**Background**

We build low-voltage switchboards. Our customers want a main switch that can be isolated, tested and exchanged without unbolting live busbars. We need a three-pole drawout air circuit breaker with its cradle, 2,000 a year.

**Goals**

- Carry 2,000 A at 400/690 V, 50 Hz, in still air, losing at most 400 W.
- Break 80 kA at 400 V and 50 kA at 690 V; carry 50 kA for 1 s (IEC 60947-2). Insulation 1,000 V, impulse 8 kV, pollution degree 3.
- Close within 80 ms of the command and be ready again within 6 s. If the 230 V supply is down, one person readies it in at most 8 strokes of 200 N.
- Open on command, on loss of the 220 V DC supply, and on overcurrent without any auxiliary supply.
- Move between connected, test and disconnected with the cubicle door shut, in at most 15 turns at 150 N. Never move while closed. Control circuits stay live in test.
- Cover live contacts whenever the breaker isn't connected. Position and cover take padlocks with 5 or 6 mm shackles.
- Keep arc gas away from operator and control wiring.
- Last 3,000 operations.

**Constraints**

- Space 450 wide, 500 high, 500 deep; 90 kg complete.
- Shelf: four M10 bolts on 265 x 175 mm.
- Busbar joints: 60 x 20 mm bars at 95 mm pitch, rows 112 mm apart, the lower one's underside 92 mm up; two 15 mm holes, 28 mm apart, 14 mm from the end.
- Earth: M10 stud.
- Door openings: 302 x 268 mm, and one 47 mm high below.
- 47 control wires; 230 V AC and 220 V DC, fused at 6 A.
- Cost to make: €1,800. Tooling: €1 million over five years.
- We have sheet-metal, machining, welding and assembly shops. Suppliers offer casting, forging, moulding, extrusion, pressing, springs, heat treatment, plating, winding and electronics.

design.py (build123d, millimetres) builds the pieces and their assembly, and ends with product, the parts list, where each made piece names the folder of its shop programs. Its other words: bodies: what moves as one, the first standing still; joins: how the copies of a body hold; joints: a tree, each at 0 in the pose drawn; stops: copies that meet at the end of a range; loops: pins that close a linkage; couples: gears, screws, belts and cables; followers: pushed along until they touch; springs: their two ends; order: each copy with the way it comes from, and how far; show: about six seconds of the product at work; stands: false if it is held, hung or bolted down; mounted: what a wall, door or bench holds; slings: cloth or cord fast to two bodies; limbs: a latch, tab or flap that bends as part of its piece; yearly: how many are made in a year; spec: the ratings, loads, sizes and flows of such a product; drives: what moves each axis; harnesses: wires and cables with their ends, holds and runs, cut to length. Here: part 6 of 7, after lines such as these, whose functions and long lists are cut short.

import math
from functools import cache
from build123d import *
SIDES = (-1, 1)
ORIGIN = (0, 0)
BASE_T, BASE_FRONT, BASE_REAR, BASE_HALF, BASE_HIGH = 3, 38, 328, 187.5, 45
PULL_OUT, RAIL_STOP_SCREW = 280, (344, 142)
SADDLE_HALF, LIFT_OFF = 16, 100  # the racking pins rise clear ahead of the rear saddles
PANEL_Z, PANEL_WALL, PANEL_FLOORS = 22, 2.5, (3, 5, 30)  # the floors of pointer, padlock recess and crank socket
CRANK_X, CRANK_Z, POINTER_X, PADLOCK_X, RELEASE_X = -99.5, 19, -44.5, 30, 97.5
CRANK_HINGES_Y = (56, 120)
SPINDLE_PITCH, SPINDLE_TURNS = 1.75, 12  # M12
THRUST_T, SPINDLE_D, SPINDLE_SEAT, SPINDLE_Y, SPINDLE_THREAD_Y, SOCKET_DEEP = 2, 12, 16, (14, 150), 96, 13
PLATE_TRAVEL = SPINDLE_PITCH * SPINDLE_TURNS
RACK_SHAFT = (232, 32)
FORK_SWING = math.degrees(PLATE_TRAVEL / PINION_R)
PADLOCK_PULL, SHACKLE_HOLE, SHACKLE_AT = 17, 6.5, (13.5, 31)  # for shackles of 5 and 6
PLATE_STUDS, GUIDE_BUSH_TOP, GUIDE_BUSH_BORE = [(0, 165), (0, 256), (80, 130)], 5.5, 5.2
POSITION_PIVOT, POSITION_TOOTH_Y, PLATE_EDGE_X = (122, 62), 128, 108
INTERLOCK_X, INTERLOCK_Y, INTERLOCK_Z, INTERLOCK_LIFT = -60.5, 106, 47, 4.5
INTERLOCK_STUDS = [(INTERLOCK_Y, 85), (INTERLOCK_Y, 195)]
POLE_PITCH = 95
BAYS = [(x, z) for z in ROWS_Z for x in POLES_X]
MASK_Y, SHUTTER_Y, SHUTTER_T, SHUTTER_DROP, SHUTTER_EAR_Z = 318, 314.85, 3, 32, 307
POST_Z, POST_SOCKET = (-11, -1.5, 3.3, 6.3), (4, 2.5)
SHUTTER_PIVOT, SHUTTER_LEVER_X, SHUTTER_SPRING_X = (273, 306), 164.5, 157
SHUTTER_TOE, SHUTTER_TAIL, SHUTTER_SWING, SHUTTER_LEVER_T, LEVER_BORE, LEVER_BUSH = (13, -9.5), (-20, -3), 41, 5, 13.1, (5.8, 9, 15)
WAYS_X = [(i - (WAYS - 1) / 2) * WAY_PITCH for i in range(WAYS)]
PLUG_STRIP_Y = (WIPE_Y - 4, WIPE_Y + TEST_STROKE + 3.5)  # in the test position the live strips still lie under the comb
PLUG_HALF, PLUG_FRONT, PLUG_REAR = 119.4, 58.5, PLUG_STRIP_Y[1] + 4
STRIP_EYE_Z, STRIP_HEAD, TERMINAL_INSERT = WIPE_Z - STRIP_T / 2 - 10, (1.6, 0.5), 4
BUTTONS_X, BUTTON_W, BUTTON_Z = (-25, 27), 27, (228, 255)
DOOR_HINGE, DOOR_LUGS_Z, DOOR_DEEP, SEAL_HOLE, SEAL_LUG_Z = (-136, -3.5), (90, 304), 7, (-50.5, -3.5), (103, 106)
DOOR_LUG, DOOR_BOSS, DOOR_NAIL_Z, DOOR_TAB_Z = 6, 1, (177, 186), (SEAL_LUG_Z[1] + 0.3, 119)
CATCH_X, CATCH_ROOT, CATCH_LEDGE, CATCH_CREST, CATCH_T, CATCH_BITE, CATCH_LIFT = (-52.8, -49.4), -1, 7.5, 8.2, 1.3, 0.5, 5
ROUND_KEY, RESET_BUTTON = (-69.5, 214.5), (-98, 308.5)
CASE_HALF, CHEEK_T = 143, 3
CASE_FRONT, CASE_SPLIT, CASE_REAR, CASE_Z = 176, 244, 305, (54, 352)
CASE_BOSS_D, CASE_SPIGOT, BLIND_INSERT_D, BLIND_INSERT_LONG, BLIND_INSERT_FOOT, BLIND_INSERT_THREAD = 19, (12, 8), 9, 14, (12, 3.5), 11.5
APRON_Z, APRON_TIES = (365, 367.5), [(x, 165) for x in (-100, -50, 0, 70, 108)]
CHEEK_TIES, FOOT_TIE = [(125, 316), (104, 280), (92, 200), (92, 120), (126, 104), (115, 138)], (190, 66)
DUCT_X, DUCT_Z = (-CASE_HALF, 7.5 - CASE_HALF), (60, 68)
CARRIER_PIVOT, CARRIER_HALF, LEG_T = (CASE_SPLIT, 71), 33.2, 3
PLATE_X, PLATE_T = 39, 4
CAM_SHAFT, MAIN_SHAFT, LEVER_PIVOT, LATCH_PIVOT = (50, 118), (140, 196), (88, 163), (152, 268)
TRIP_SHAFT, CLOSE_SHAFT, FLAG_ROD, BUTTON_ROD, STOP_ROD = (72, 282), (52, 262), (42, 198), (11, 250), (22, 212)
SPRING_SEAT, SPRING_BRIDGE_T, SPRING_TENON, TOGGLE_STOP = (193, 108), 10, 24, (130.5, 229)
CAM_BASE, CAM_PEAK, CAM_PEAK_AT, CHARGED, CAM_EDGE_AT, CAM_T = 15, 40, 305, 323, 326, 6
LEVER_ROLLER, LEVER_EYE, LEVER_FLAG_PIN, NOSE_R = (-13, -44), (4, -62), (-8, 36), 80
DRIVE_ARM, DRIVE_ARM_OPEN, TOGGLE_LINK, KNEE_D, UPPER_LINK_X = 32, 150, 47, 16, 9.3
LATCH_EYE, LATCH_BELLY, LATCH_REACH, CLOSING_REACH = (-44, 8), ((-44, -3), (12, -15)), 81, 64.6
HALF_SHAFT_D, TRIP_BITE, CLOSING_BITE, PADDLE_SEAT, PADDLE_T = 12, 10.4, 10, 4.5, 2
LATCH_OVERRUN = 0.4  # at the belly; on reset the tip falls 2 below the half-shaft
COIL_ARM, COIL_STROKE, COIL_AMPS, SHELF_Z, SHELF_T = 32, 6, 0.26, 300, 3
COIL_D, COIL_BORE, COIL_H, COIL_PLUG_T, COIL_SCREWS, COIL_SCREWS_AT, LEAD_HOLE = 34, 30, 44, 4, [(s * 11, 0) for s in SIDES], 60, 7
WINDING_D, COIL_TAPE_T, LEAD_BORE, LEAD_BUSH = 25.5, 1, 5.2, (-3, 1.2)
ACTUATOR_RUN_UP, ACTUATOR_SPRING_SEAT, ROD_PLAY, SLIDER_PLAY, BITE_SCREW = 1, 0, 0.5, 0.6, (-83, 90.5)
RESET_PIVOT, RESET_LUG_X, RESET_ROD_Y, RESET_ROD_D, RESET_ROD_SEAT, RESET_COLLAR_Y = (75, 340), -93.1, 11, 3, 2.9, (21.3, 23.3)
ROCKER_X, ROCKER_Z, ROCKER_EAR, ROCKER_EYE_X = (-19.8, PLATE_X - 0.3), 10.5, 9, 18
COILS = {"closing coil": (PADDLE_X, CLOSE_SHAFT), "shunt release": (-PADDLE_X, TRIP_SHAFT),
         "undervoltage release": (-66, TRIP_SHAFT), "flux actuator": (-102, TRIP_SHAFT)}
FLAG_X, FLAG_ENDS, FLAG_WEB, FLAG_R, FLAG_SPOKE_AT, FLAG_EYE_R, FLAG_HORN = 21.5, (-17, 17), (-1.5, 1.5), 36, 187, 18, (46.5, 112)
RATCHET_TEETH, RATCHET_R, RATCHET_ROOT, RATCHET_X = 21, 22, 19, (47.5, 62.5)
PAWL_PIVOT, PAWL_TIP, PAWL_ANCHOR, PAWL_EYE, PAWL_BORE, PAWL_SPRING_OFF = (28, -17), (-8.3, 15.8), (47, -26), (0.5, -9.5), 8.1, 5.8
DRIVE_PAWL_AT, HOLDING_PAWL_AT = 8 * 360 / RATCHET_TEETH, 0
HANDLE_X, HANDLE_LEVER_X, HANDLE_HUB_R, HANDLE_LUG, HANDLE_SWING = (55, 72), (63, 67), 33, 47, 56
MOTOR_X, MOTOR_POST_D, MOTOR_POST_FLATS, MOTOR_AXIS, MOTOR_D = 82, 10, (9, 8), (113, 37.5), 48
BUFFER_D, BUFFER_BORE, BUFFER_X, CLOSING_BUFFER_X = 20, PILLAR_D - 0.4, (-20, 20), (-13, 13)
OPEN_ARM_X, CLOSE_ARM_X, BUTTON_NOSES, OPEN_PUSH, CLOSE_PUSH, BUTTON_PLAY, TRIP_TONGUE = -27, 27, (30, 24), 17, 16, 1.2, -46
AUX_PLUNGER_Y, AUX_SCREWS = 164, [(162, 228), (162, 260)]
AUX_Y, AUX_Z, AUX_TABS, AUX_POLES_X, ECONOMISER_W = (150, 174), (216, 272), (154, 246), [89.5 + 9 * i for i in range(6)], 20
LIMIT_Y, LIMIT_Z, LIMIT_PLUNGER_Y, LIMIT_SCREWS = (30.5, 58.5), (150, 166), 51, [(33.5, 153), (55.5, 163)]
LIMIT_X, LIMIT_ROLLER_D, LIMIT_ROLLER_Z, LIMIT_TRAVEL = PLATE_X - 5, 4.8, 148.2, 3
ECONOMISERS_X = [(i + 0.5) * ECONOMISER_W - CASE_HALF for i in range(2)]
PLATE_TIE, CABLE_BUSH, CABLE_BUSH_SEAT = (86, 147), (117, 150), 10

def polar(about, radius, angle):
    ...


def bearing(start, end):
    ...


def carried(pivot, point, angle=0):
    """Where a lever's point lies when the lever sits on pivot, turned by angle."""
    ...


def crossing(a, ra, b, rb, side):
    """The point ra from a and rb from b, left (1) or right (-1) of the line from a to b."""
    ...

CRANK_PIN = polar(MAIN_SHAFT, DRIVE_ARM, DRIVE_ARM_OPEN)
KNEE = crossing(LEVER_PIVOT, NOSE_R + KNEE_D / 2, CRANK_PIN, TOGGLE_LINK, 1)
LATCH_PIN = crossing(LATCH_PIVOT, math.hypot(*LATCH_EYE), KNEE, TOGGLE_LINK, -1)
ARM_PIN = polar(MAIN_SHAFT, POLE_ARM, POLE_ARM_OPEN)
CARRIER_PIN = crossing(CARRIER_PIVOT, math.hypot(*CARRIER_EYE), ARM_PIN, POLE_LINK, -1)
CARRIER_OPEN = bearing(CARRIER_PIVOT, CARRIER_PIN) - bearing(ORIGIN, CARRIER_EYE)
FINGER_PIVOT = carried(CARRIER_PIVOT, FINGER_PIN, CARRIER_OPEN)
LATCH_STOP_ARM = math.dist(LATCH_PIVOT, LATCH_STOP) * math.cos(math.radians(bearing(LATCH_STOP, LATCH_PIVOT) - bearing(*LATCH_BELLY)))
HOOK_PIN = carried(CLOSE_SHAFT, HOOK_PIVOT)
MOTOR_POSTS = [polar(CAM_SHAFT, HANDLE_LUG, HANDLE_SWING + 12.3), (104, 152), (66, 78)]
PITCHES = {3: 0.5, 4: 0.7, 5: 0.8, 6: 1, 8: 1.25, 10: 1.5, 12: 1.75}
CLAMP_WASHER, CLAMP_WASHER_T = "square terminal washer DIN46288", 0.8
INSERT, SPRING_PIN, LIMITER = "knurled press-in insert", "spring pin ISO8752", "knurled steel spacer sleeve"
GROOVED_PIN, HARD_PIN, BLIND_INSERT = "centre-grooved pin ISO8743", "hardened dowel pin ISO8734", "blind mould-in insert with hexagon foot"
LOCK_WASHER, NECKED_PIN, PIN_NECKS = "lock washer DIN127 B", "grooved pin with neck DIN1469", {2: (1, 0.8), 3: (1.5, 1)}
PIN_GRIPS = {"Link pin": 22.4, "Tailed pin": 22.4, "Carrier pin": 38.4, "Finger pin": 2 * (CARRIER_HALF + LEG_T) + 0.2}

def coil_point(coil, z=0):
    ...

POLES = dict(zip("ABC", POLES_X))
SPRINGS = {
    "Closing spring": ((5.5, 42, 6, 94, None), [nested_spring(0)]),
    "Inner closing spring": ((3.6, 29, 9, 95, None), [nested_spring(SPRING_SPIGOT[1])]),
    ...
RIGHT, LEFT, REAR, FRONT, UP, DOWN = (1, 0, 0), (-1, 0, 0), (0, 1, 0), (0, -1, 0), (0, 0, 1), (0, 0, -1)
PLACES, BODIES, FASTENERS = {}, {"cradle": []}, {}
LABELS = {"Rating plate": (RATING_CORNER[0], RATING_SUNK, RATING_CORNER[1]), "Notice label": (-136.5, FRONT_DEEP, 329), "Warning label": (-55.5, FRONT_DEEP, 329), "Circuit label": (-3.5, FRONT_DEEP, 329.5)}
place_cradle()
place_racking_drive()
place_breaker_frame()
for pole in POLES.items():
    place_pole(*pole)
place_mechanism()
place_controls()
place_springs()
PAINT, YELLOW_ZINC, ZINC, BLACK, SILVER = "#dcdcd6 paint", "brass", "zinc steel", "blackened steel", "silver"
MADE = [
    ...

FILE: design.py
    ("structural steel S355", YELLOW_ZINC, "Travelling plate, Position latch, Thrust plate, Thrust stay, Stay foot, Thrust bar, Carrying pin, Racking pin"),
    ("alloy steel 42CrMo4", YELLOW_ZINC, "Racking fork, Racking shaft, Rack"),
    ("cold-heading steel C10C", ZINC, "Shutter post, Hook rivet"),
    ("structural steel S355", ZINC, "Rail, Saddle, Saddle spacer, Main shaft, Pole arm, Drive arm, Shutter lever, Crank arm, Spring bridge"),
    ("free-cutting steel 11SMnPb30", ZINC, "Spindle collar, Guide bush, Pointer shaft, Release rod, Reset rod, Spring post, Lever bush, Tie rod, Cross rod, Motor post, "
                                           "Reset lever pin, Slider stud, Link spacer, Coil core, Undervoltage core, Actuator core, Coil collar, Coil plunger, "
                                           "Undervoltage plunger, Actuator plunger"),
    ("mild steel S235", ZINC, "Coil can, Reset lever"),
    ("steel C45", YELLOW_ZINC, "Crank grip"),
    ("alloy steel 42CrMo4", BLACK, "Spindle, Crank shank, Charging shaft, Pivot shaft, Flag rod, Frame pillar, Handle lever, Pawl pin, Pawl stud, Lower link, "
                                   "Upper link, Spring rod, Pinion"),
    ("case-hardening steel 16MnCr5", BLACK, "Charging cam, Storage lever, Trip latch, Closing latch, Trip half-shaft, Closing half-shaft, Ratchet, Pawl, Knee roller, Cam roller, "
                                            "Guide roller, Spring plunger, Anti-pumping hook"),
    ("stainless steel 304", "stainless steel", "Cage plate, Carrier leg, Bridge pin, Bridge back pin"),
    ("stainless steel 303", "stainless steel", "Carrier axle, Closing rod, Tripping rod"),
    ("bolt steel 23MnB4", BLACK, "Link pin, Tailed pin, Carrier pin, Finger pin"),
    ("stainless spring steel 301", "stainless steel", "Bridge spring"),
    ("spring steel", BLACK, ", ".join(SPRINGS)),
    ("aluminium 6063-T6", "aluminium", "Rail guide"),
    ("bronze CuSn12", "bronze", "Spindle nut, Spindle bush, Shaft bush"),
    ("phosphor bronze", SILVER, "Earth wiper, Lower secondary contact, Upper secondary contact"),
    ("copper CuCr1Zr", SILVER, "Left earth contact, Right earth contact"),
    ("copper ETP", "tin", "Earth strap"),
    ("brass C260", SILVER, "Plug strip"),
    ("copper ETP", SILVER, "Terminal, Bridge finger, Lower conductor, Upper conductor, Moving finger"),
    ("silver contact AgNi", SILVER, "Fixed tip"),
    ("silver contact AgWC", SILVER, "Moving tip"),
    ("copper winding", "copper", "Coil winding, Actuator winding"),
    ("BMC", "#1d1d1f plastic", "Rear frame, Front casing, Rear casing, Contact carrier, Chute cover"),
    ("GPO-3 laminate", "#8e2430 plastic", "Shutter, Shutter mask, Arc shield, Chute cheek, Chute baffle, Sensor cover"),
    ("G10 laminate", "#b5b878 plastic", "Pole link"),
    ("PC-ABS V0", "#6f7689 plastic", "Front cover"),
    ("PC-ABS V0", "#3b3b40 plastic", "Racking panel, Trip unit case, Duct liner"),
    ("PC-ABS V0", "#f1f1f5 plastic", "Trip unit face, Charge flag"),
    ("PC-ABS V0", "#d42a28 plastic", "Open button, Contact flag"),
    ("acetal (POM)", "#d42a28 plastic", "Reset button, Release button"),
    ("PC-ABS V0", "#27a648 plastic", "Close button"),
    ("PC V0", "clear", "Clear door"),
    ("acetal (POM)", "#b9bcc8 plastic", "Pointer"),
    ("PA6-GF30", "#3b3b40 plastic", "Handle, Left lifting grip, Right lifting grip, Left rail grip, Right rail grip, Padlock slide"),
    ("PA6-GF30 V0", "#1d1d1f plastic", "Secondary plug, Coil bobbin, Left shutter cam, Right shutter cam, Left shutter guide, Right shutter guide"),
    ("PA6-GF30 V0", "#ececea plastic", "Terminal block, Terminal carrier"),
    ("polyester film", "#f4f4f6 plastic", "Rating plate, Notice label, Marker strip"),
    ("polyester film", "#eeea3c plastic", "Warning label"),
    ("polyester film", "#9db4dc plastic", "Circuit label"),
    ("polyester film", "#e2804e plastic", "Earth label"),
    ("silicone", "#8d8d95 rubber", "Keypad"),
    ("rubber PU", "#c98a2e rubber", "Opening buffer, Closing buffer"),
    ("FR4", "green plastic", "Trip board"),
]
GEARMOTOR, AUXILIARY, LIMIT = "geared motor 230 V 85 W 13 rpm with freewheel", "auxiliary switch, 6 changeover contacts, 230 V 6 A", "roller micro switch 250 V 16 A"
BEARING = "flanged ball bearing F6701ZZ 12 x 18 x 4"

PIECES = {name: {"folder": name.lower().replace(" ", "_").replace("-", "_"), "material": material, "finish": finish}
          for material, finish, names in MADE for name in names.split(", ")}
PIECES |= {name: {"bought": size} for name, size in FASTENERS.items()}
PIECES |= {
    "Gearmotor": {"bought": GEARMOTOR, "material": "steel", "finish": ZINC, "grams": 2900},
    "Gearmotor output": {"bought": GEARMOTOR, "material": "steel", "finish": BLACK, "grams": 80},
    "Auxiliary switch": {"bought": AUXILIARY, "material": "PA6", "finish": "grey plastic", "grams": 160},
    "Economiser": {"bought": "coil economiser 220 V DC, 60 W for 0.1 s, then 4 W", "material": "PA6", "finish": "black plastic", "grams": 45},
    "Cable bush": {"bought": "press-in cable bush 10 x 7.5", "material": "PA6", "finish": "black plastic", "grams": 0.3},
    "Lead bush": {"bought": "press-in cable bush 7 x 5.2", "material": "PA6", "finish": "black plastic", "grams": 0.1},
    "Coil tape": {"bought": "self-adhesive polyester insulating tape, 33 wide, class B", "material": "polyester film", "finish": "yellow plastic", "grams": 3.6},
    "Handle spacer": {"bought": "steel spacer sleeve 12 x 18 x 7.5", "material": "steel", "finish": ZINC, "grams": 8},
    "Auxiliary plunger": {"bought": AUXILIARY, "material": "PA6", "finish": "black plastic", "grams": 3},
    "Limit switch": {"bought": LIMIT, "material": "PA6", "finish": "black plastic", "grams": 8},
    "Limit plunger": {"bought": LIMIT, "material": "PA6", "finish": "red plastic", "grams": 0.2},
    "Current sensor": {"bought": "current sensor 2000 A with supply winding, window 65 x 21", "material": "PA6", "finish": "black plastic", "grams": 380},
    "Display": {"bought": "LCD module 63 x 26, 5 V 0.1 W", "material": "glass", "finish": "#5b5a70 plastic", "grams": 18},
    "Bearing outer ring": {"bought": BEARING, "material": "steel", "finish": "stainless steel", "grams": 2},
    "Bearing inner ring": {"bought": BEARING, "material": "steel", "finish": "stainless steel", "grams": 1.5},
    "Holding magnet": {"bought": "ring magnet NdFeB N45H 14 x 7 x 2", "material": "magnet NdFeB", "finish": "nickel", "grams": 1.7},
    "Residual shim": {"bought": "brass shim washer 4 x 8 x 0.2", "material": "brass", "finish": "brass", "grams": 0.06},
    "Thrust washer": {"bought": "sintered bronze thrust washer 12 x 24 x 2", "material": "bronze", "finish": "bronze", "grams": 5},
    "Spring seat washer": {"bought": "large washer ISO7093 M10", "material": "steel", "finish": ZINC, "grams": 12},
    "Braid": {"bought": "flexible copper braid, 20 strands 5.7 x 6.6 with one compacted end", "material": "copper braid", "finish": "copper", "grams": 360},
}
for name in ("Bridge spring", "Earth wiper", "Lower secondary contact", "Upper secondary contact"):
    PIECES[name]["flexible"] = True
for name in ("Arc plate", "Arc horn", "Hook rivet", "Plug strip"):
    PIECES[name]["set"] = True
for name, size in FASTENERS.items():
    if size.startswith((INSERT, BLIND_INSERT)):
        d, length = map(int, size.split("M")[1].split("x"))
        length = length if size.startswith(INSERT) else BLIND_INSERT_THREAD
        PIECES[name] |= {"material": "brass", "finish": "brass", "threads": [{"male": False, "d": d, "pitch": PITCHES[d], "from": (0, 0, 0), "to": (0, 0, -length)}]}
    elif size.startswith((SPRING_PIN, GROOVED_PIN, HARD_PIN, NECKED_PIN, LIMITER)):
        PIECES[name] |= {"material": "steel", "finish": BLACK}
    elif size.startswith(LOCK_WASHER):
        PIECES[name] |= {"material": "steel", "finish": YELLOW_ZINC}
    elif size.startswith(CLAMP_WASHER):
        PIECES[name] |= {"material": "steel", "finish": ZINC}
    elif name.startswith(("Base", "Block", "Earth", "Top", "Cross", "Guide", "Wiper", "Frame", "Lever", "Shutter guide", "Cover")):
        PIECES[name]["finish"] = YELLOW_ZINC


def thread(piece, male, d, start, end):
    PIECES[piece].setdefault("threads", []).append({"male": male, "d": d, "pitch": PITCHES[d], "from": start, "to": end})


thread("Spindle", True, 12, (0, SPINDLE_Y[1], 0), (0, SPINDLE_THREAD_Y, 0))
thread("Spindle nut", False, 12, (0, -10, PANEL_Z), (0, 10, PANEL_Z))
thread("Shutter post", True, 6, (0, 0, POST_Z[1]), (0, 0, POST_Z[0]))
for screw in AUX_SCREWS:
    thread("Auxiliary switch", False, 5, (CASE_HALF, *screw), (CASE_HALF - 9, *screw))


# Joins

def every(piece, share=0, shares=1):
    """The copies of a piece, or one of so many equal shares of them."""
    count = len(PLACES[piece]) // shares
    return [f"{piece}-{share * count + i + 1}" for i in range(count)]


def named(items):
    """Copies from a mix of pieces, copies, groups and lists of these."""
    return [copy for item in items for copy in (named(item) if isinstance(item, list) else every(item) if item in PLACES else [item])]


def joined(how, many, hosts):
    """Joins equal shares of many to each of hosts in turn."""
    many, hosts = named([many]), named([hosts])
    return [[copy, hosts[i * len(hosts) // len(many)], how] for i, copy in enumerate(many)]


SIDE_PLATES, CHEEKS = ["Left side plate", "Right side plate"], ["Left cheek", "Right cheek"]
JOINS = [  # screws and nuts without a lock washer, other than those of covers and terminals, are set with thread locker
    *joined("weld", "Stop block", SIDE_PLATES),
    *joined("snap", ["Left lifting grip", "Right lifting grip"], SIDE_PLATES),
    *joined("press", ["Shield stud", "Top press nut", "Carrier press nut"], "Top cover"),
    *joined("press", "Beam press nut", "Cross beam"),
    *joined("press", ["Guide stud", "Interlock cam stud", "Panel press nut", "Spindle bush"], "Base"),
    *joined("press", "Spindle bush", "Thrust plate"),
    *joined("weld", "Thrust stay", "Thrust plate"),
    *joined("weld", "Stay foot", "Thrust stay"),
    *joined("press", "Roller pin", "Rail guide"),
    *joined("press", "Drive stud", "Travelling plate"),
    *joined("press", "Shutter cam stud", CHEEKS),
    *joined("press", "Cheek press nut", CHEEKS),
    *joined("press", ["Top beam press nut", "Cover press nut"], "Top beam"),
    *joined("press", "Bracket press nut", "Trip unit bracket"),
    *joined("press", ["Post insert", "Frame sleeve"], "Rear frame"),
    *joined("weld", ["Rack", "Thrust bar", "Pointer cam"], "Travelling plate"),
    *joined("weld", "Rack", "Thrust bar"),
    *joined("press", "Fork pin", "Racking shaft"),
    *joined("press", "Pinion pin", "Pinion"),
    *joined("press", "Collar pin", "Spindle collar"),
    *joined("press", ["Pointer pin", "Pointer"], "Pointer shaft"),
    *joined("press", "Release rod", "Release button"),
    *joined("press", "Padlock pin", "Padlock slide"),
    *joined("press", "Crank pin", ["Crank grip", "Crank shank"]),
    *joined("press", "Spring post", ["Position latch", "Base", "Handle lever"]),
    *joined("press", "Spring peg", ["Pawl", "Charge flag", "Closing latch", "Anti-pumping hook", "Open button", "Close button"]),
    *joined("stake", "Hook rivet", "Closing rocker"),
    *joined("press", "Spring anchor", ["Handle lever", "Right mechanism plate", "Right mechanism plate"]),
    *joined("weld", "Saddle spacer", "Rail"),
    *joined("weld", "Saddle", "Saddle spacer"),
    *joined("weld", "Carrying pin", CHEEKS),
    *joined("weld", "Racking pin", CHEEKS),
    *joined("press", "Shaft bush", CHEEKS + ["Left mechanism plate", "Right mechanism plate"] + SIDE_PLATES),
    *[["Front casing-1", insert, "overmould"] for insert in named(["Casing insert", "Mechanism insert"])],
    *joined("press", "Cheek insert", ["Front casing", "Rear casing"] * 2),
    *joined("press", "Chute cover insert", ["Front casing", "Rear casing"]),
    *joined("glue", "Duct liner", "Rear casing"),
    *joined("press", "Terminal insert", "Terminal block"),
    *joined("stake", "Plug strip", "Secondary plug"),
    *joined("solder", "Fixed tip", "Upper conductor"),  # tips and runners are silver brazed by induction
    *joined("solder", "Arc runner", "Upper conductor"),
    *joined("solder", "Moving tip", "Moving finger"),
    *joined("weld", "Braid", "Lower conductor"),
    *joined("weld", "Moving finger", "Braid"),
    *[join for piece in ("Arc plate", "Arc horn") for side in range(2) for join in joined("stake", piece, every("Chute cheek")[side::2])],
    *joined("press", "Upper link", "Link spacer"),
    *joined("press", "Spring rod", "Spring bridge"),
    *joined("press", "Keeper pin", "Spring rod"),
    *joined("press", ["Closing buffer", "Opening buffer"], ["Frame pillar-2", "Frame pillar-3"]),
    *joined("weld", ["Drive arm", "Pole arm"], "Main shaft"),
    *joined("press", "Pivot shaft", ["Trip latch", "Storage lever"]),
    *joined("press", "Flag pin", "Storage lever"),
    *joined("press", "Charging cam", "Charging shaft"),
    *joined("press", "Charging cam", "Cam pin"),
    *joined("press", "Pawl pin", "Handle lever"),
    *joined("press", "Reset lever pin", "Coil shelf"),
    *joined("press", ["Pawl stud", "Motor stud", "Cable bush", "Button anchor-2"], "Right mechanism plate"),
    *joined("press", ["Interlock stud", "Button anchor-1"], "Left mechanism plate"),
    *joined("press", "Bearing outer ring", ["Left mechanism plate", "Right mechanism plate"]),
    *joined("press", "Bearing inner ring", "Trip half-shaft"),
    *joined("press", ["Coil core", "Undervoltage core", "Actuator core"], "Coil can"),
    *joined("press", "Coil collar", "Coil can"),
    *joined("press", ["Closing rod", "Tripping rod"], ["Coil plunger", "Undervoltage plunger"]),
    *joined("glue", ["Coil winding", "Actuator winding"], "Coil bobbin"),  # wound on and varnished
    *joined("glue", "Coil tape", ["Coil winding", "Actuator winding"]),
    *joined("press", "Lead bush", "Coil can"),
    *joined("glue", "Holding magnet", "Actuator core"),
    *joined("press", "Reset rod", "Reset button"),
    *joined("solder", "Display", "Trip board"),
    *joined("press", "Door pin", "Front cover"),
    *joined("glue", list(LABELS), "Front cover"),
    *joined("glue", "Earth label", "Left side plate"),
    *joined("glue", "Marker strip", "Terminal carrier"),
]


# Joints

def hinge(name, on, moves, pivot, limits=None, x=0, **more):
    """A hinge along x, unless more gives another axis and place."""
    return {"name": name, "type": "hinge", "on": on, "moves": moves, "at": (x, *pivot), "axis": RIGHT, **({"range": limits} if limits else {}), **more}


def slide(name, on, moves, at, axis, limits, **more):
    return {"name": name, "type": "slide", "on": on, "moves": moves, "at": at, "axis": axis, "range": limits, **more}


def follower(joint, way, *between):
    return {"joint": joint, "between": named(between), **({"toward": way} if way else {"pushed": True})}


def linkage(knee):
    """Where trip latch and toggle stand with the knee at that point."""
    latch, crank = crossing(LATCH_PIVOT, math.hypot(*LATCH_EYE), knee, TOGGLE_LINK, -1), crossing(MAIN_SHAFT, DRIVE_ARM, knee, TOGGLE_LINK, 1)
    lift = bearing(LATCH_PIVOT, latch) - bearing(LATCH_PIVOT, LATCH_PIN)
    fold = bearing(crank, knee) - bearing(CRANK_PIN, KNEE) - bearing(knee, latch) + bearing(KNEE, LATCH_PIN)
    return {"trip latch": round(lift, 2), "toggle": round(fold, 2)}


RACKED_OUT, RELEASE_PUSH, CRANK_PULL = 360 * SPINDLE_TURNS, 2.5, 230
DISCONNECTED = {"release": RELEASE_PUSH, "racking": RACKED_OUT}
LATCHED_PIN = carried(LATCH_PIVOT, LATCH_EYE)
RESET = linkage(crossing(LATCHED_PIN, TOGGLE_LINK, CRANK_PIN, TOGGLE_LINK - 0.1, -1))
LATCH_REST = round(RESET["trip latch"] + math.degrees(LATCH_OVERRUN / LATCH_STOP_ARM), 2)
CLOSED = linkage(crossing(LATCHED_PIN, TOGGLE_LINK, TOGGLE_STOP, (KNEE_D + BUFFER_D) / 2, -1))

JOINTS = [
    slide("release", "cradle", "release button", (RELEASE_X, BASE_FRONT, PANEL_Z), REAR, [0, RELEASE_PUSH]),
    hinge("position latch", "cradle", "position latch", ORIGIN, [0, 7], at=(*POSITION_PIVOT, BASE_T + 1.5), axis=DOWN),
    slide("padlock", "cradle", "padlock slide", (PADLOCK_X, BASE_FRONT, PANEL_Z), FRONT, [0, PADLOCK_PULL]),
    slide("crank store", "cradle", "crank grip", (CRANK_X, 20, CRANK_Z), FRONT, [0, CRANK_PULL], comes_out=True),
    hinge("crank arm", "crank grip", "crank arm", (CRANK_HINGES_Y[0], CRANK_Z), [-90, 90], CRANK_X, after={"crank store": CRANK_PULL}, slack=True),
    hinge("crank shank", "crank arm", "crank shank", (CRANK_HINGES_Y[1], CRANK_Z), [-90, 90], CRANK_X, after={"crank store": CRANK_PULL}, slack=True),
    hinge("racking", "cradle", "spindle", (BASE_FRONT, PANEL_Z), [0, RACKED_OUT], axis=FRONT, after={"release": RELEASE_PUSH}),
    slide("travel", "cradle", "travelling plate", (*PLATE_STUDS[0], BASE_T + 1.5), REAR, [0, PLATE_TRAVEL]),
    hinge("racking shaft", "cradle", "racking shaft", RACK_SHAFT, [0, FORK_SWING]),
    hinge("pointer", "cradle", "pointer", (BASE_FRONT, PANEL_Z), [0, 90], POINTER_X, axis=FRONT),
    slide("draw out", "cradle", "rails", (0, 180, 134), FRONT, [0, PULL_OUT], after=DISCONNECTED),
    slide("lift off", "rails", "breaker", (0, 180, 140), UP, [0, LIFT_OFF], after=DISCONNECTED | {"draw out": PULL_OUT}, lifts_off=True),
    *[hinge(body, "cradle", body, SHUTTER_PIVOT, [-SHUTTER_SWING, 0], s * SHUTTER_LEVER_X) for s, body in zip(SIDES, ("left shutter lever", "right shutter lever"))],
    slide("shutter", "cradle", "shutter", (0, SHUTTER_Y, 206), DOWN, [0, SHUTTER_DROP]),
    slide("trip slider", "breaker", "trip slider", (INTERLOCK_X, *INTERLOCK_STUDS[0]), UP, [0, INTERLOCK_LIFT]),
    hinge("door", "breaker", "clear door", ORIGIN, [0, 180], at=(*DOOR_HINGE, sum(DOOR_LUGS_Z) / 2), axis=DOWN, after={"door catch": CATCH_LIFT},
          holds_by=["Clear door-1", "Front cover-1"]),
    slide("reset", "breaker", "reset button", (RESET_BUTTON[0], 2, RESET_BUTTON[1]), FRONT, [0, 8.5]),
    hinge("reset lever", "breaker", "reset lever", RESET_PIVOT, [-15, 0], RESET_LUG_X - 3.4),
    hinge("handle", "breaker", "handle", CAM_SHAFT, [0, HANDLE_SWING], sum(HANDLE_LEVER_X) / 2),
    hinge("drive pawl", "handle", "drive pawl", carried(CAM_SHAFT, PAWL_PIVOT, DRIVE_PAWL_AT), [-12, 0], 59.6),
    hinge("holding pawl", "breaker", "holding pawl", carried(CAM_SHAFT, PAWL_PIVOT, HOLDING_PAWL_AT), [-12, 0], 49),
    hinge("charge", "breaker", "cams", CAM_SHAFT, after={"close button": CLOSE_PUSH}),  # one way only; it needs the button only to pass the closing latch
    hinge("storage lever", "breaker", "storage lever", LEVER_PIVOT, [0, 33]),
    slide("closing spring", "breaker", "spring plunger", (0, SPRING_SEAT[0] - 45, SPRING_SEAT[1]), REAR, [0, 33]),
    hinge("closing latch", "breaker", "closing latch", FLAG_ROD, [-14, 0]),
    hinge("close button", "breaker", "close button", BUTTON_ROD, [0, CLOSE_PUSH], BUTTONS_X[1]),
    hinge("closing rocker", "breaker", "closing rocker", CLOSE_SHAFT, [-13, 0], ROCKER_X[1] - PADDLE_T / 2),
    hinge("hook", "closing rocker", "hook", HOOK_PIN, [0, 16], -FLAG_X),
    hinge("closing half-shaft", "breaker", "closing half-shaft", CLOSE_SHAFT, [-13, 0]),
    hinge("open button", "breaker", "open button", BUTTON_ROD, [0, OPEN_PUSH], BUTTONS_X[0]),
    hinge("trip half-shaft", "breaker", "trip half-shaft", TRIP_SHAFT, [-11.5, 0]),
    hinge("trip latch", "breaker", "trip latch", LATCH_PIVOT, [-18, LATCH_REST], after={"charge": CHARGED, "open button": OPEN_PUSH, "toggle": -50}),
    hinge("upper link", "trip latch", "upper link", LATCH_PIN, [-27, 45]),
    hinge("toggle", "upper link", "lower link", KNEE, [CLOSED["toggle"], RESET["toggle"]], after={"charge": CHARGED, "trip latch": RESET["trip latch"]}),
    hinge("main shaft", "breaker", "main shaft", MAIN_SHAFT, [0, 56]),
    *[joint for pole, x in POLES.items() for joint in (
        hinge(f"link {pole}", "main shaft", f"link {pole}", ARM_PIN, [-80, 0], x),
        hinge(f"carrier {pole}", "breaker", f"carrier {pole}", CARRIER_PIVOT, [-14, 0], x),
        hinge(f"fingers {pole}", f"carrier {pole}", f"fingers {pole}", FINGER_PIVOT, [0, 8], x))],
    hinge("contact flag", "breaker", "contact flag", FLAG_ROD, [-26, 0], -FLAG_X),
    hinge("charge flag", "breaker", "charge flag", FLAG_ROD, [-26, 0], FLAG_X),
    *[slide(coil, "breaker", coil, coil_point(coil, 20), DOWN, [0, COIL_STROKE + more]) for coil, more in zip(COILS, (0, 0, ROD_PLAY, ACTUATOR_RUN_UP))],
    slide("auxiliary switch", "breaker", "auxiliary plunger", (POLE_PITCH, AUX_PLUNGER_Y, 220), UP, [0, 10]),
    slide("limit switch", "breaker", "limit plunger", (LIMIT_X, LIMIT_PLUNGER_Y, LIMIT_Z[0] + 3), UP, [0, LIMIT_TRAVEL]),
]
LIMBS = [{"name": "door catch", "of": "Clear door-1", "at": (SEAL_HOLE[0], CATCH_ROOT, DOOR_TAB_Z[0] + CATCH_T / 2), "axis": RIGHT, "range": [0, CATCH_LIFT],
          "box": [(CATCH_X[0] - 0.1, CATCH_ROOT + 0.05, SEAL_LUG_Z[0]), (CATCH_X[1] + 0.1, CATCH_CREST + 3, DOOR_TAB_Z[0] + 3)]}]  # a pull or push on the door lifts it
LOOPS = [
    {"between": ["lower link", "main shaft"], "at": (0, *CRANK_PIN), "axis": RIGHT},
    *[{"between": [f"link {pole}", f"carrier {pole}"], "at": (x, *CARRIER_PIN), "axis": RIGHT} for pole, x in POLES.items()],
    {"between": ["contact flag", "main shaft"], "type": "slot", "at": (-FLAG_X, *CRANK_PIN), "axis": RIGHT, "along": (0, *polar(ORIGIN, 1, bearing(FLAG_ROD, CRANK_PIN)))},
]
COUPLES = [
    {"follows": "travel", "drive": "racking", "ratio": SPINDLE_PITCH / 360, "between": ["Spindle nut-1", "Spindle-1"]},
    {"follows": "racking shaft", "drive": "travel", "ratio": FORK_SWING / PLATE_TRAVEL, "between": ["Pinion-1", "Rack-1"]},
]
FOLLOWERS = [
    follower("position latch", -1, "Position latch", "Release rod"),
    follower("pointer", 0, "Pointer pin", "Pointer cam"),
    follower("draw out", 0, "Racking pin-1", "Racking fork-1"),
    follower("left shutter lever", -1, "Shutter lever-1", "Left shutter cam"),
    follower("right shutter lever", -1, "Shutter lever-2", "Right shutter cam"),
    follower("shutter", 1, "Shutter", "Shutter lever-1"),
    follower("trip slider", -1, "Trip slider", "Interlock cam"),
    follower("drive pawl", 1, "Pawl-1", "Ratchet"),
    follower("holding pawl", 1, "Pawl-2", "Ratchet"),
    follower("storage lever", -1, "Cam roller-1", "Charging cam-1"),
    follower("closing spring", -1, "Spring plunger", "Cam roller-2"),
    follower("charge flag", 1, "Charge flag", "Flag pin"),
    follower("closing latch", 1, "Closing latch", "Cam pin"),
    follower("closing rocker", 1, "Closing rocker", "Close button", "Closing rod"),
    follower("closing half-shaft", 1, "Closing paddle", "Anti-pumping hook"),
    follower("trip half-shaft", 1, "Trip bar", "Open button", "Tripping rod", "Actuator plunger", "Trip slider"),
    follower("hook", -1, "Anti-pumping hook", "Contact flag", "Trip bar"),
    follower("reset lever", 1, "Reset lever", "Actuator plunger"),
    follower("reset", -1, "Reset rod", "Reset lever"),
    *[follower(f"fingers {pole}", -1, every("Moving tip", i, 3)[0], every("Fixed tip", i, 3)[0]) for i, pole in enumerate(POLES)],
    follower("auxiliary switch", -1, "Auxiliary plunger", "Pole arm-2"),
    follower("limit switch", -1, "Limit plunger", "Cam pin"),
]
STOPS = [{"joint": joint, "at": at, "between": named(pair)} for joint, at, *pair in (
    ("draw out", PULL_OUT, "Rail stop screw-1", "Stop block-1"),
    ("door", 0, "Clear door", "Front cover"),
    ("handle", 0, "Handle", "Motor post-1"),
    ("handle", HANDLE_SWING, "Handle lever", "Motor post-1"),
    ("close button", 0, "Close button", "Front cover"),
    ("close button", CLOSE_PUSH, "Close button", "Front cover"),
    ("open button", 0, "Open button", "Front cover"),
    ("open button", OPEN_PUSH, "Open button", "Front cover"),
    ("hook", 0, "Anti-pumping hook", "Closing paddle"),
    ("closing half-shaft", 0, "Closing paddle", "Cross rod-4"),
    ("closing rocker", 0, "Closing rocker", "Cross rod-4"),
    ("trip half-shaft", 0, "Trip bar", "Bite screw"),
    ("trip latch", LATCH_REST, "Trip latch", "Cross rod-3"),
    ("toggle", CLOSED["toggle"], "Knee roller", "Closing buffer"),
    ("toggle", RESET["toggle"], "Drive arm", "Opening buffer"),
)]
DRIVES = [{"joint": "charge", "by": ["Gearmotor-1", "Gearmotor output-1"], "rated": 20, "peak": 40, "speed": 78, "brake": False}]
SHOW = [{"move": move, "seconds": seconds} for seconds, move in (
    (0.4, {"handle": HANDLE_SWING, "charge": 3 * 360 / RATCHET_TEETH}),  # one stroke by hand
    (0.3, {"handle": 0, "undervoltage release": COIL_STROKE + ROD_PLAY}),
    (1.2, {"charge": CHARGED}),  # the motor does the rest
    (0.1, RESET),
    (0.1, {"undervoltage release": 0}),
    (0.2, {"close button": CLOSE_PUSH}),
    (0.05, {"charge": 334}),
    (0.05, {"charge": 338, "toggle": -10}),  # the lever falls off the cams and drives the knee
    (0.05, CLOSED | {"charge": 341}),  # closed; the contact flag has kicked the hook out
    (0.2, {"charge": 360}),
    (0.3, {"close button": 0}),
    (0.2, {"open button": OPEN_PUSH}),
    *[(0.05, linkage(polar(LEVER_PIVOT, NOSE_R + KNEE_D / 2 + 0.5, angle))) for angle in (73, 79, 85)],  # the knee rolls over the lever's nose
    (0.05, linkage(KNEE)),  # open
    (0.3, {"open button": 0, "release": RELEASE_PUSH}),
    (1.3, {"racking": RACKED_OUT}),
    (1.2, {"draw out": PULL_OUT}),
)]


# Order of assembly

def first(*items):
    return {"put": named(items)}


def put(way, travel, *items, **more):
    return {"put": named(items), "from": way, "travel": travel, **more}


def led(path, *items):
    return {"put": named(items), "path": path}


def in_turn(way, travel, *items):
    return [put(way, travel, item) for item in items]


def both_sides(travel, *items, out=1):
    """The first half of each item's copies comes from the left, the rest from the right; with out = -1, from inside."""
    halves = [(copies[:len(copies) // 2], copies[len(copies) // 2:]) for copies in (named([item]) for item in items)]
    return [put((s * out, 0, 0), travel, half) for pair in halves for s, half in zip(SIDES, pair)]


def pinned(piece, number, way=LEFT, travel=0):
    return [put(way, travel or PIN_GRIPS[piece] + 3, f"{piece}-{number}"), put(UP, 10, f"{piece} clip-{number}")]


def group(name, *steps):
    return {"group": name, "steps": list(steps)}


def bridge_contact_steps(i):
    def own(piece):
        return every(piece, i, len(BAYS))

    (left, right), pins = own("Cage plate"), own("Bridge pin") + own("Bridge back pin")
    return group(f"bridge contact {i + 1}", first(own("Terminal")), put(LEFT, 10, left), put(RIGHT, 70, pins), put(RIGHT, 70, own("Bridge finger")),
                 put(RIGHT, 70, own("Bridge spring")), put(RIGHT, 30, right), *both_sides(15, own("Cage screw")))


def pole_steps(i):
    def own(piece):
        return every(piece, i, len(POLES))

    behind = (0, *polar(ORIGIN, 1, CARRIER_OPEN))
    (left_leg, right_leg), (left_cheek, right_cheek) = own("Carrier leg"), own("Chute cheek")
    return [
        group(f"fixed contact {i + 1}", first(own("Upper conductor")), *in_turn(FRONT, 30, own("Fixed tip"), own("Arc runner"))),
        group(f"finger pack {i + 1}", first(own("Lower conductor")), put(FRONT, 20, own("Braid")), put(UP, 20, own("Moving finger")), put(REAR, 10, own("Moving tip"))),
        group(f"moving contact {i + 1}", first(own("Contact carrier")), put(behind, 30, own("Contact spring")), put(behind, 40, f"@finger pack {i + 1}"),
              put(LEFT, 10, left_leg), put(RIGHT, 80, own("Carrier axle")), put(RIGHT, 10, right_leg), *both_sides(15, own("Leg screw")),
              *pinned("Finger pin", i + 1), put(FRONT, 30, own("Pole link")), *pinned("Carrier pin", i + 1)),
        group(f"arc chute {i + 1}", first(left_cheek), put(RIGHT, 10, own("Arc plate"), own("Arc horn"), own("Chute baffle")), put(RIGHT, 10, right_cheek)),
    ]

def coil_steps(i):
    def own(piece):
        return f"{piece}-{i + 1}"

    core, winding = named(["Coil core", "Undervoltage core", "Actuator core"])[i], named(["Coil winding", "Actuator winding"])[i]
    spring, way = named([every("Return spring")[:2], "Tripping spring", "Actuator spring"])[i], UP if i < 2 else DOWN
    plunger = named(["Coil plunger", "Undervoltage plunger", "Actuator plunger"])[i]
    armature = [group(f"armature {i + 1}", first(plunger), put(DOWN, 40, named(["Closing rod", "Tripping rod"])[i]),
                      *[put(UP, 10, "Residual shim")] * (i == 2))] if i < 3 else []
    return [*armature,
            group(f"wound bobbin {i + 1}", first(own("Coil bobbin")), *[{"put": [layer], "in_place": "wound"} for layer in (winding, own("Coil tape"))]),
            group(f"coil {i + 1}", first(core),
                  *in_turn(way, 70, *["Holding magnet"] * (i == 3), f"@wound bobbin {i + 1}", own("Coil can"), own("Coil collar"), spring,
                           f"@armature {i + 1}" if armature else plunger),
                  put(REAR, 10, own("Lead bush")), *[put(REAR, 10, own("Rod clip"))] * (i < 2))]


def groups(name, count):
    return [f"@{name} {i + 1}" for i in range(count)]


MECHANISM_ORDER = [
    group("main shaft", first("Main shaft"), put(LEFT, 160, "Drive arm"), *both_sides(60, "Pole arm")),
    group("cam shaft", first("Charging shaft"), *in_turn(LEFT, 70, "Charging cam-2", "Cam pin", "Charging cam-1")),
    group("storage lever", first("Storage lever"), put(LEFT, 60, "Pivot shaft-2"), put(RIGHT, 15, "Flag pin"), *both_sides(10, "Cam roller"), *pinned("Link pin", 3),
          *pinned("Link pin", 4), put(FRONT, 60, "@cam shaft")),
    group("closing spring", first("Spring plunger"), put(REAR, 30, "Spring rod"), put(UP, 20, "Keeper pin"),
          *in_turn(REAR, 100, "Inner closing spring", "Closing spring", "Spring seat washer", "Spring bridge")),
    group("linkage", first("@main shaft"), put(UP, 30, "Lower link"), *pinned("Tailed pin", 3), put(UP, 20, "Knee roller"), put(LEFT, 10, "Upper link-1"),
          *in_turn(RIGHT, 25, "Link spacer", "Link washer-3", "Link washer-1", "Trip latch", "Link washer-2", "Link washer-4", "Upper link-2"),
          *pinned("Link pin", 2), *pinned("Tailed pin", 4, RIGHT), put(LEFT, 25, "Contact flag")),
    *[group(name, first(piece), put(way, 12, f"Spring peg-{i + 1}")) for i, (name, piece, way) in enumerate((
        ("drive pawl", "Pawl-1", LEFT), ("holding pawl", "Pawl-2", RIGHT), ("charge flag", "Charge flag", RIGHT), ("closing latch", "Closing latch", RIGHT),
        ("hook", "Anti-pumping hook", RIGHT), ("open button", "Open button", LEFT), ("close button", "Close button", RIGHT)))],
    group("closing rocker", first("Closing rocker"), *in_turn(LEFT, 15, "@hook", "Hook rivet")),
    group("toggle stop", first("Frame pillar-2"), put(LEFT, 60, "Closing buffer")),
    group("buffer", first("Frame pillar-3"), put(LEFT, 60, "Opening buffer")),
    group("left mechanism plate", first("Left mechanism plate"), put(RIGHT, 15, "Shaft bush-3", "Interlock stud")),
    group("mechanism", first("Right mechanism plate"), put(LEFT, 15, "Shaft bush-4", "Motor stud", "Spring anchor-3"), put(RIGHT, 10, "Cable bush", "Spring anchor-2"),
          put(LEFT, 20, "Limit switch", "Limit plunger"), put(LEFT, 20, "Limit switch screw"),
          put(LEFT, 140, "@storage lever"), put(REAR, 220, "@linkage"), *in_turn(LEFT, 100, "Pivot shaft-1", "@closing spring"), put((0, -10, -1), 90, "@charge flag"),
          led([(-2, 0, 0), (0, 0, -100)], "Frame pillar-1"), *in_turn(LEFT, 100, "Frame pillar-4", "@buffer"), put(REAR, 60, "@toggle stop"),
          put(RIGHT, 20, "Earth strap"), *[led([(20, 0, 0), (0, 0, 40)], f"{piece}-5") for piece in ("Pillar screw lock washer", "Pillar screw")],
          *in_turn(RIGHT, 20, every("Pillar screw lock washer")[5:], every("Pillar screw")[5:]),
          put(UP, 60, "@closing latch"), *in_turn(LEFT, 100, "Flag rod", every("Cross rod")[:3], "@close button"),
          put(UP, 70, "@closing rocker"), *in_turn(LEFT, 100, "Closing half-shaft", "Cross rod-4"), put(FRONT, 70, "Closing paddle"),
          *in_turn(DOWN, 15, "Paddle screw lock washer-1", "Paddle screw-1"), put(LEFT, 40, "@open button"), led([(-8, 0, 0), (0, -220, 0)], "@left mechanism plate"),
          *in_turn(LEFT, 20, every("Pillar screw lock washer", 0, 2), every("Pillar screw", 0, 2)), put(LEFT, 100, "Trip half-shaft"),
          *[put((s, 0, 0), 60, f"Bearing outer ring-{i + 1}", f"Bearing inner ring-{i + 1}") for i, s in enumerate(SIDES)],
          led([(0, 5.3, 0), (0, 0, 7), (0, -10.3, 0), (0, 0, 30)], "Trip bar"), *in_turn(UP, 30, every("Paddle screw lock washer")[1:], every("Paddle screw")[1:]),
          put((0, -1, 3), 80, "Trip latch spring"), put(UP, 30, "Closing latch spring"), put((0, -3, -4), 60, "Flag spring"),
          led([(0, -7, 3), (0, 22, 90)], "Trip shaft spring"), led([(0, -6.5, 3), (0, 10, 90)], "Rocker spring"),
          led([(0, -4, -12), (0, -40, 0)], "Closing shaft spring"), put(FRONT, 45, "Hook spring"),
          *both_sides(15, "Button anchor"), put(FRONT, 4, "Button spring")),
]

BREAKER_ORDER = [
    *[step for i in range(len(POLES)) for step in pole_steps(i)],
    *MECHANISM_ORDER,
    *[step for i in range(len(COILS)) for step in coil_steps(i)],
    group("coil shelf", first("Coil shelf"), put(UP, 20, "Bite screw"), put(DOWN, 15, "Bite screw nut"), put(UP, 50, groups("coil", len(COILS))), put(DOWN, 10, "Coil screw"),
          led([(0, 0, -1), (0, -45, 0)], "Reset lever"), put(LEFT, 15, "Reset lever pin")),
    group("front casing", first("Front casing"), put(REAR, 25, "Casing insert"), put(FRONT, 15, "Mechanism insert"),  # these are laid in the mould
          put(UP, 12, every("Chute cover insert", 0, 2)), *both_sides(10, every("Cheek insert", 0, 4) + every("Cheek insert", 2, 4))),
    *[group(f"cheek {i + 1}", first(CHEEKS[i]), put((s, 0, 0), 10, every("Carrying pin", i, 2), every("Racking pin", i, 2)),
            put((-s, 0, 0), 15, f"Shaft bush-{i + 1}", every("Shutter cam stud", i, 2)), put(REAR, 5, every("Cheek press nut", i, 2)))
      for i, s in enumerate(SIDES)],
    *[group(f"rail {i + 1}", first(f"Rail-{i + 1}"), *in_turn((-s, 0, 0), 10, every("Saddle spacer", i, 2), every("Saddle", i, 2)),
            *in_turn((s, 0, 0), 15, grip, every("Grip rivet", i, 2)))
      for i, (s, grip) in enumerate(zip(SIDES, ("Left rail grip", "Right rail grip")))],
    group("handle", first("Handle lever"), *in_turn(LEFT, 15, ["Spring post-3", "Spring anchor-1"], "@drive pawl", "Pawl pin"), put(LEFT, 10, "Pawl spring-1"),
          *in_turn(RIGHT, 25, "Handle", "Handle screw")),
    group("top beam", first("Top beam"), *both_sides(5, "Top beam press nut", out=-1), put(REAR, 3, "Cover press nut"),
          *in_turn(UP, 20, "Secondary plug", "Plug strip"), put(DOWN, 12, "Plug screw")),
    group("reset button", first("Reset rod"), put(FRONT, 15, "Reset button")),
    group("trip board", first("Trip board"), put(FRONT, 10, "Display")),
    group("trip unit bracket", first("Trip unit bracket"), put(RIGHT, 5, "Bracket press nut")),
    group("trip unit", first("Trip unit face"), *in_turn(REAR, 50, "Keypad", "@trip board", "Return spring-3", "@reset button", "Trip unit case", "Trip case screw",
                                                         "@trip unit bracket", "Trip mount screw")),
    group("front cover", first("Front cover"), put(FRONT, 10, list(LABELS)), put(FRONT, 10, "Clear door"), put(DOWN, 22, "Door pin-1"), put(UP, 22, "Door pin-2")),
    group("breaker", first("Rear casing"), *both_sides(10, every("Cheek insert", 1, 4) + every("Cheek insert", 3, 4)), put(UP, 12, every("Chute cover insert", 1, 2)),
          *in_turn(FRONT, 100, groups("fixed contact", 3), groups("moving contact", 3), "@front casing"), put(LEFT, 12, "Duct liner"),
          *in_turn(REAR, 80, ["Conductor screw washer", "Casing bolt washer"], "Conductor screw", "Casing bolt", "Current sensor", "Sensor cover", "Sensor cover screw"),
          put(FRONT, 60, "@mechanism"), *in_turn(FRONT, 20, "Mechanism screw lock washer", "Mechanism screw"),
          *pinned("Link pin", 1, travel=70), *pinned("Tailed pin", 1), *pinned("Tailed pin", 2, RIGHT),
          *in_turn(LEFT, 15, "Slider stud", "Trip slider"), put(FRONT, 12, "Slider clip"),
          *in_turn(UP, 60, "@coil shelf", "Shelf screw lock washer", "Shelf screw"),
          *in_turn(RIGHT, 50, "Handle guard", "Guard screw", "Pawl stud", "Ratchet", "@holding pawl"), put(REAR, 10, "Pawl clip"), put(RIGHT, 10, "Pawl spring-2"),
          *in_turn(RIGHT, 50, "@handle", "Handle spacer", "Motor post", ["Gearmotor", "Gearmotor output"], "Motor screw lock washer", "Motor screw"),
          put(LEFT, 20, "@cheek 1"), put(DOWN, 20, "Tie rod"), put(RIGHT, 30, "@cheek 2"), put(UP, 160, "Auxiliary switch", "Auxiliary plunger"),
          *in_turn(UP, 160, *every("Economiser")), *both_sides(55, ["Economiser screw", "Auxiliary switch screw"]), put(RIGHT, 10, "Economiser nut"),
          put(UP, 40, "@top beam"), *both_sides(15, "Cheek screw lock washer", "Cheek screw"),
          *in_turn(UP, 110, groups("arc chute", 3), "Chute cover", "Chute cover screw washer", "Chute cover screw"),
          *in_turn(RIGHT, 15, "Strap screw lock washer", "Strap screw"), put(LEFT, 10, "Strap nut"),
          *both_sides(12, "Opening spring"), put(REAR, 20, "Handle spring"),
          put(FRONT, 60, "@trip unit"), *in_turn(LEFT, 12, "Trip bracket screw lock washer", "Trip bracket screw"),
          *both_sides(25, ["Left shutter cam", "Right shutter cam"], "Shutter cam nut washer", "Shutter cam nut"),
          *in_turn(FRONT, 160, "@front cover", "Cover screw")),
]

CRADLE_ORDER = [
    group("travelling plate", first("Travelling plate"), *in_turn(UP, 20, "Rack", "Thrust bar", "Pointer cam"), put(DOWN, 20, "Drive stud"),
          *in_turn(UP, 40, "Spindle nut", "Drive nut")),
    group("pointer", first("Pointer shaft"), put(FRONT, 15, "Pointer")),
    group("release button", first("Release rod"), put(FRONT, 15, "Release button")),
    group("thrust yoke", first("Thrust plate"), *both_sides(10, "Thrust stay"), put(DOWN, 10, "Stay foot")),
    group("racking shaft", first("Racking shaft"), put(LEFT, 200, "@thrust yoke"), *both_sides(170, "Pinion", "Racking fork"), put(UP, 30, "Pinion pin", "Fork pin")),
    *[group(f"guide {i + 1}", first(guide), put(UP, 20, every("Guide roller", i, 4)), put(RIGHT if i < 2 else LEFT, 15, every("Roller pin", i, 4)))
      for i, guide in enumerate(every("Rail guide"))],
    *[group(f"side {i + 1}", first(SIDE_PLATES[i]),
            *in_turn((-s, 0, 0), 20, every("Stop block", i, 2), groups("guide", 4)[2 * i:2 * i + 2], every("Earth wiper", i, 2), f"{hand} shutter guide",
                     f"Shaft bush-{i + 5}"),
            *in_turn((s, 0, 0), 30, f"{hand} lifting grip", *(every(piece, i, 2) for piece in (
                "Guide bolt washer", "Guide bolt lock washer", "Guide bolt", "Wiper screw lock washer", "Wiper screw", "Shutter guide screw"))),
            put((-s, 0, 0), 25, every("Wiper nut", i, 2), every("Shutter guide nut", i, 2)))
      for i, (s, hand) in enumerate(zip(SIDES, ("Left", "Right")))],
    *[bridge_contact_steps(i) for i in range(len(BAYS))],
    group("rear frame", first("Rear frame"), *in_turn(FRONT, 110, ["Post insert", "Frame sleeve"], groups("bridge contact", len(BAYS))), put(REAR, 15, "Cage foot screw"),
          put(FRONT, 10, "Shutter mask")),
    group("terminal block", first("Terminal block"), put(REAR, 25, "Terminal insert"), put(DOWN, 40, "Lower secondary contact", "Upper secondary contact"),
          *in_turn(FRONT, 20, "Terminal screw washer", "Terminal screw")),
    group("cross beam", first("Cross beam"), put(DOWN, 25, "Beam press nut")),
    group("top", first("Top cover"), put(UP, 12, "Shield stud"), *both_sides(5, "Top press nut", out=-1), put(REAR, 5, "Carrier press nut"),
          *in_turn(DOWN, 30, "Arc shield", "Shield nut", "@cross beam"), *in_turn(UP, 12, "Cross beam screw washer", "Cross beam screw lock washer", "Cross beam screw"),
          *in_turn(FRONT, 60, "Terminal carrier", "Marker strip", "Carrier screw washer", "Carrier screw"), led([(0, 0, 70)], "@terminal block"), put(FRONT, 15, "Block screw")),
    first("Base"),
    put(DOWN, 20, "Guide stud", "Interlock cam stud"), put(REAR, 5, "Panel press nut"),
    *in_turn(UP, 50, "Spring post-2", "@travelling plate", "Position latch", "Spring post-1", "Guide bush", "Guide nut", "@racking shaft"),
    put(FRONT, 15, "Spindle bush"), *in_turn(UP, 50, "Thrust washer", "Spindle collar", "Padlock spring"), put(LEFT, 10, "Position latch spring"),
    *in_turn(FRONT, 120, "Spindle", "@release button", "Padlock slide", "Racking panel", "Panel screw", "@pointer"),
    put(UP, 35, "Collar pin", "Padlock pin", "Pointer clip"), put((-1, 0, 1), 18, "Pointer pin"), *in_turn(UP, 50, "Interlock cam", "Interlock cam nut"),
    *both_sides(30, groups("side", 2), "Base bolt washer", "Base bolt lock washer", "Base bolt"), put(DOWN, 15, "Stay screw"),
    *[led([(-11 * s, 0, 0), (-20 * s, 0, 60)], contact) for s, contact in zip(SIDES, ("Left earth contact", "Right earth contact"))],
    *[led([(-11 * s, 0, 0), (-20 * s, 0, 25)], every("Base nut", i, 2)) for i, s in enumerate(SIDES)],
    put(RIGHT, 55, "Earth stud"), *in_turn(LEFT, 30, "Earth nut washer-1", "Earth nut-1", "Earth nut washer-2", "Earth nut lock washer", "Earth nut-2", "Earth label"),
    put(FRONT, 30, "Shutter lever"), *both_sides(12, "Lever bush", out=-1), *both_sides(20, "Lever bolt washer", "Lever bolt lock washer", "Lever bolt"),
    put(UP, 280, "Shutter"), put(REAR, 10, "Shutter spring"), put(REAR, 60, "@rear frame"),
    *in_turn(FRONT, 30, "Frame bolt washer", "Frame bolt", "Shutter post"), put(REAR, 20, "Frame nut"),
    put(UP, 70, "@top"), *both_sides(12, "Top screw washer", "Top screw lock washer", "Top screw"),
]

ORDER = [
    *BREAKER_ORDER,
    *CRADLE_ORDER,
    put(FRONT, 360, groups("rail", 2)),
    *[led([(-12 * s, 0, 0), (0, -14, 0), (0, 0, 300)], every(piece, i, 2)) for piece in ("Rail stop screw lock washer", "Rail stop screw") for i, s in enumerate(SIDES)],
    put(FRONT, 360, "@breaker"),  # it is lowered onto the extended rails, pushed in with them and racked home
    group("crank", first("Crank arm"), put(FRONT, 15, "Crank grip"), put(REAR, 15, "Crank shank"), put(LEFT, 15, "Crank pin")),
    put(FRONT, CRANK_PULL, "@crank"),
]


# Circuits
#   Main, 690 V 2000 A, each pole: upper terminal, bridge fingers, upper conductor, tips, moving fingers, braid,
#     lower conductor through its current sensor, bridge fingers, lower terminal.
#   Control, from the switchboard, fused there at 6 A, through terminal block, sliding contacts, plug strips and control harness:
#     1-2 trip unit, 230 V 3 W; 3-5 its fault contact; 6-7 alarm; 8-9 ready;
#     27-28 undervoltage release and 31-32 closing coil, 220 V DC, 56 W to pull in and 4 W to hold, each through an economiser:
#       a standing close command keeps the rocker down, so that the anti-pumping hook stays out;
#     29-30 shunt release, 220 V DC 56 W, cut off by the fifth pole of the auxiliary switch; the sixth is spare;
#     34-35 charging motor, 230 V 85 W, cut off by the limit switch, which then reports on 33; 36-47 four changeovers.
#   Protection: three current sensors feed the trip board through the sensor harness; it fires the flux actuator, 12 V 0.7 A.
#   Earth: stud, side plates, base and top; two sliding contacts of 50 mm2 to the cheeks, and a strap on to the mechanism; wipers to the rails.

def wire_end(copy, by, at, out, row=RIGHT, pitch=2):
    return {"on": copy, "by": by, "at": at, "out": out, "row": row, "pitch": pitch}


def cheek_tie(side, point, bundle, along=DOWN):
    return {"tie": f"{CHEEKS[side > 0]}-1", "at": (side * (CASE_HALF - bundle / 2), *point), "along": along}


def taped(*via):
    return {"via": list(via), "cover": "tape"}


def to_cheek(number, side, hold):
    """From a plug strip rearward, outward and down to the cheek's first tie; the inner wires lie behind the outer ones."""
    x = WAYS_X[number - 1]
    y = PLUG_REAR + 7 + (WAYS_X[-1] - abs(x)) * 0.35
    return [f"way {number}", WAY_LEADS[number], (x + side * 6, y, STRIP_EYE_Z - 2), (side * 128, y, 350), (side * 137, CHEEK_TIES[0][0] + 3, 330), hold]


WAY_LEADS = {1: 65, 2: 75, 3: 80, 4: 90, 5: 98, 6: 108, 7: 115, 8: 120, 9: 126,
             27: 55, 28: 60, 29: 65, 30: 80, 31: 75, 32: 80, 33: 65, 34: 60, 35: 60,
             36: 76, 37: 71, 38: 66, 39: 130, 40: 120, 41: 115, 42: 105, 43: 95, 44: 86, 45: 80, 46: 70, 47: 62}
LOOM_WAYS = [(0, *polar(ORIGIN, 1, -90 - lean)) for lean in (12, 18, 0, 0)]  # the looms lean forward on their way down the cheeks
APRON_WAYS = {"apron 3": (27, 28, 29, 31, 32), "apron 4": (30, 33, 34, 35), "apron 5": (36, 37, 38)}
TRIP_WIRES = {1: ("L", 1, "brown"), 2: ("N", 2, "blue"), 3: ("FAULT_NO", 5, "grey"), 4: ("FAULT", 3, "grey"), 5: ("FAULT_NC", 4, "grey"),
              6: ("ALARM", 6, "grey"), 7: ("ALARM_NO", 7, "grey"), 8: ("READY", 8, "grey"), 9: ("READY_NO", 9, "grey")}
SENSOR_LEADS_Y, DUCT_MIDDLE = CASE_REAR - 8, (sum(DUCT_X) / 2, sum(DUCT_Z) / 2)

CONTROL_HARNESS = {
    "name": "Control", "after": "Trip bracket screw-1",
    "ends": {
        **{f"way {n}": wire_end(f"Plug strip-{n}", "solder", (WAYS_X[n - 1], PLUG_STRIP_Y[1], STRIP_EYE_Z), REAR) for n in WAY_LEADS},
        # Each coil's leads are spliced on at the winder, taped over, and led out through the can's bush
        **{coil: wire_end(winding, "solder", tuple(Vector(coil_point(coil, COIL_H / 2)) + (0, WINDING_D / 2, 0)), REAR, UP) | {"after": winding}
           for coil, winding in zip(COILS, named(["Coil winding", "Actuator winding"]))},
        **{f"auxiliary {i + 1}": wire_end("Auxiliary switch-1", "spade 4.8", (x, *AUX_TABS), FRONT, UP, 12) for i, x in enumerate(AUX_POLES_X[:-1])},
        **{f"economiser {i + 1}": wire_end(f"Economiser-{i + 1}", "spade 4.8", (x, AUX_Y[0], AUX_TABS[1]), FRONT, UP, 9) for i, x in enumerate(ECONOMISERS_X)},
        "limit switch": wire_end("Limit switch-1", "solder", (LIMIT_X, LIMIT_Y[1], LIMIT_Z[0] + 6), REAR, UP, 4.5),
        "motor": wire_end("Gearmotor-1", "lead", (MOTOR_AXIS[0], MOTOR_AXIS[1] + MOTOR_D / 2, 220), REAR, UP, 3),
        "trip unit": {"board": "Trip board-1", "ref": "J1"},
        "trip pulse": {"board": "Trip board-1", "ref": "J3"},
    },
    "holds": {
        **{f"apron {i + 1}": {"tie": "Secondary plug-1", "at": (*point, APRON_Z[0] - bundle / 2), "along": RIGHT}
           for i, (point, bundle) in enumerate(zip(APRON_TIES, (6, 5, 6, 7, 8)))},
        **{f"left {i + 1}": cheek_tie(-1, *tie) for i, tie in enumerate(zip(CHEEK_TIES, (10, 10, 7, 7), LOOM_WAYS))},
        **{f"right {i + 1}": cheek_tie(1, *tie) for i, tie in enumerate(zip(CHEEK_TIES, (12, 12, 6), LOOM_WAYS))},
        "post": {"tie": "Motor post-2", "at": (64, *polar(MOTOR_POSTS[1], MOTOR_POST_D / 2 + 3, 0)), "along": LEFT},
        "plate": {"tie": "Right mechanism plate-1", "at": (PLATE_X - 3, *PLATE_TIE), "along": REAR},
    },
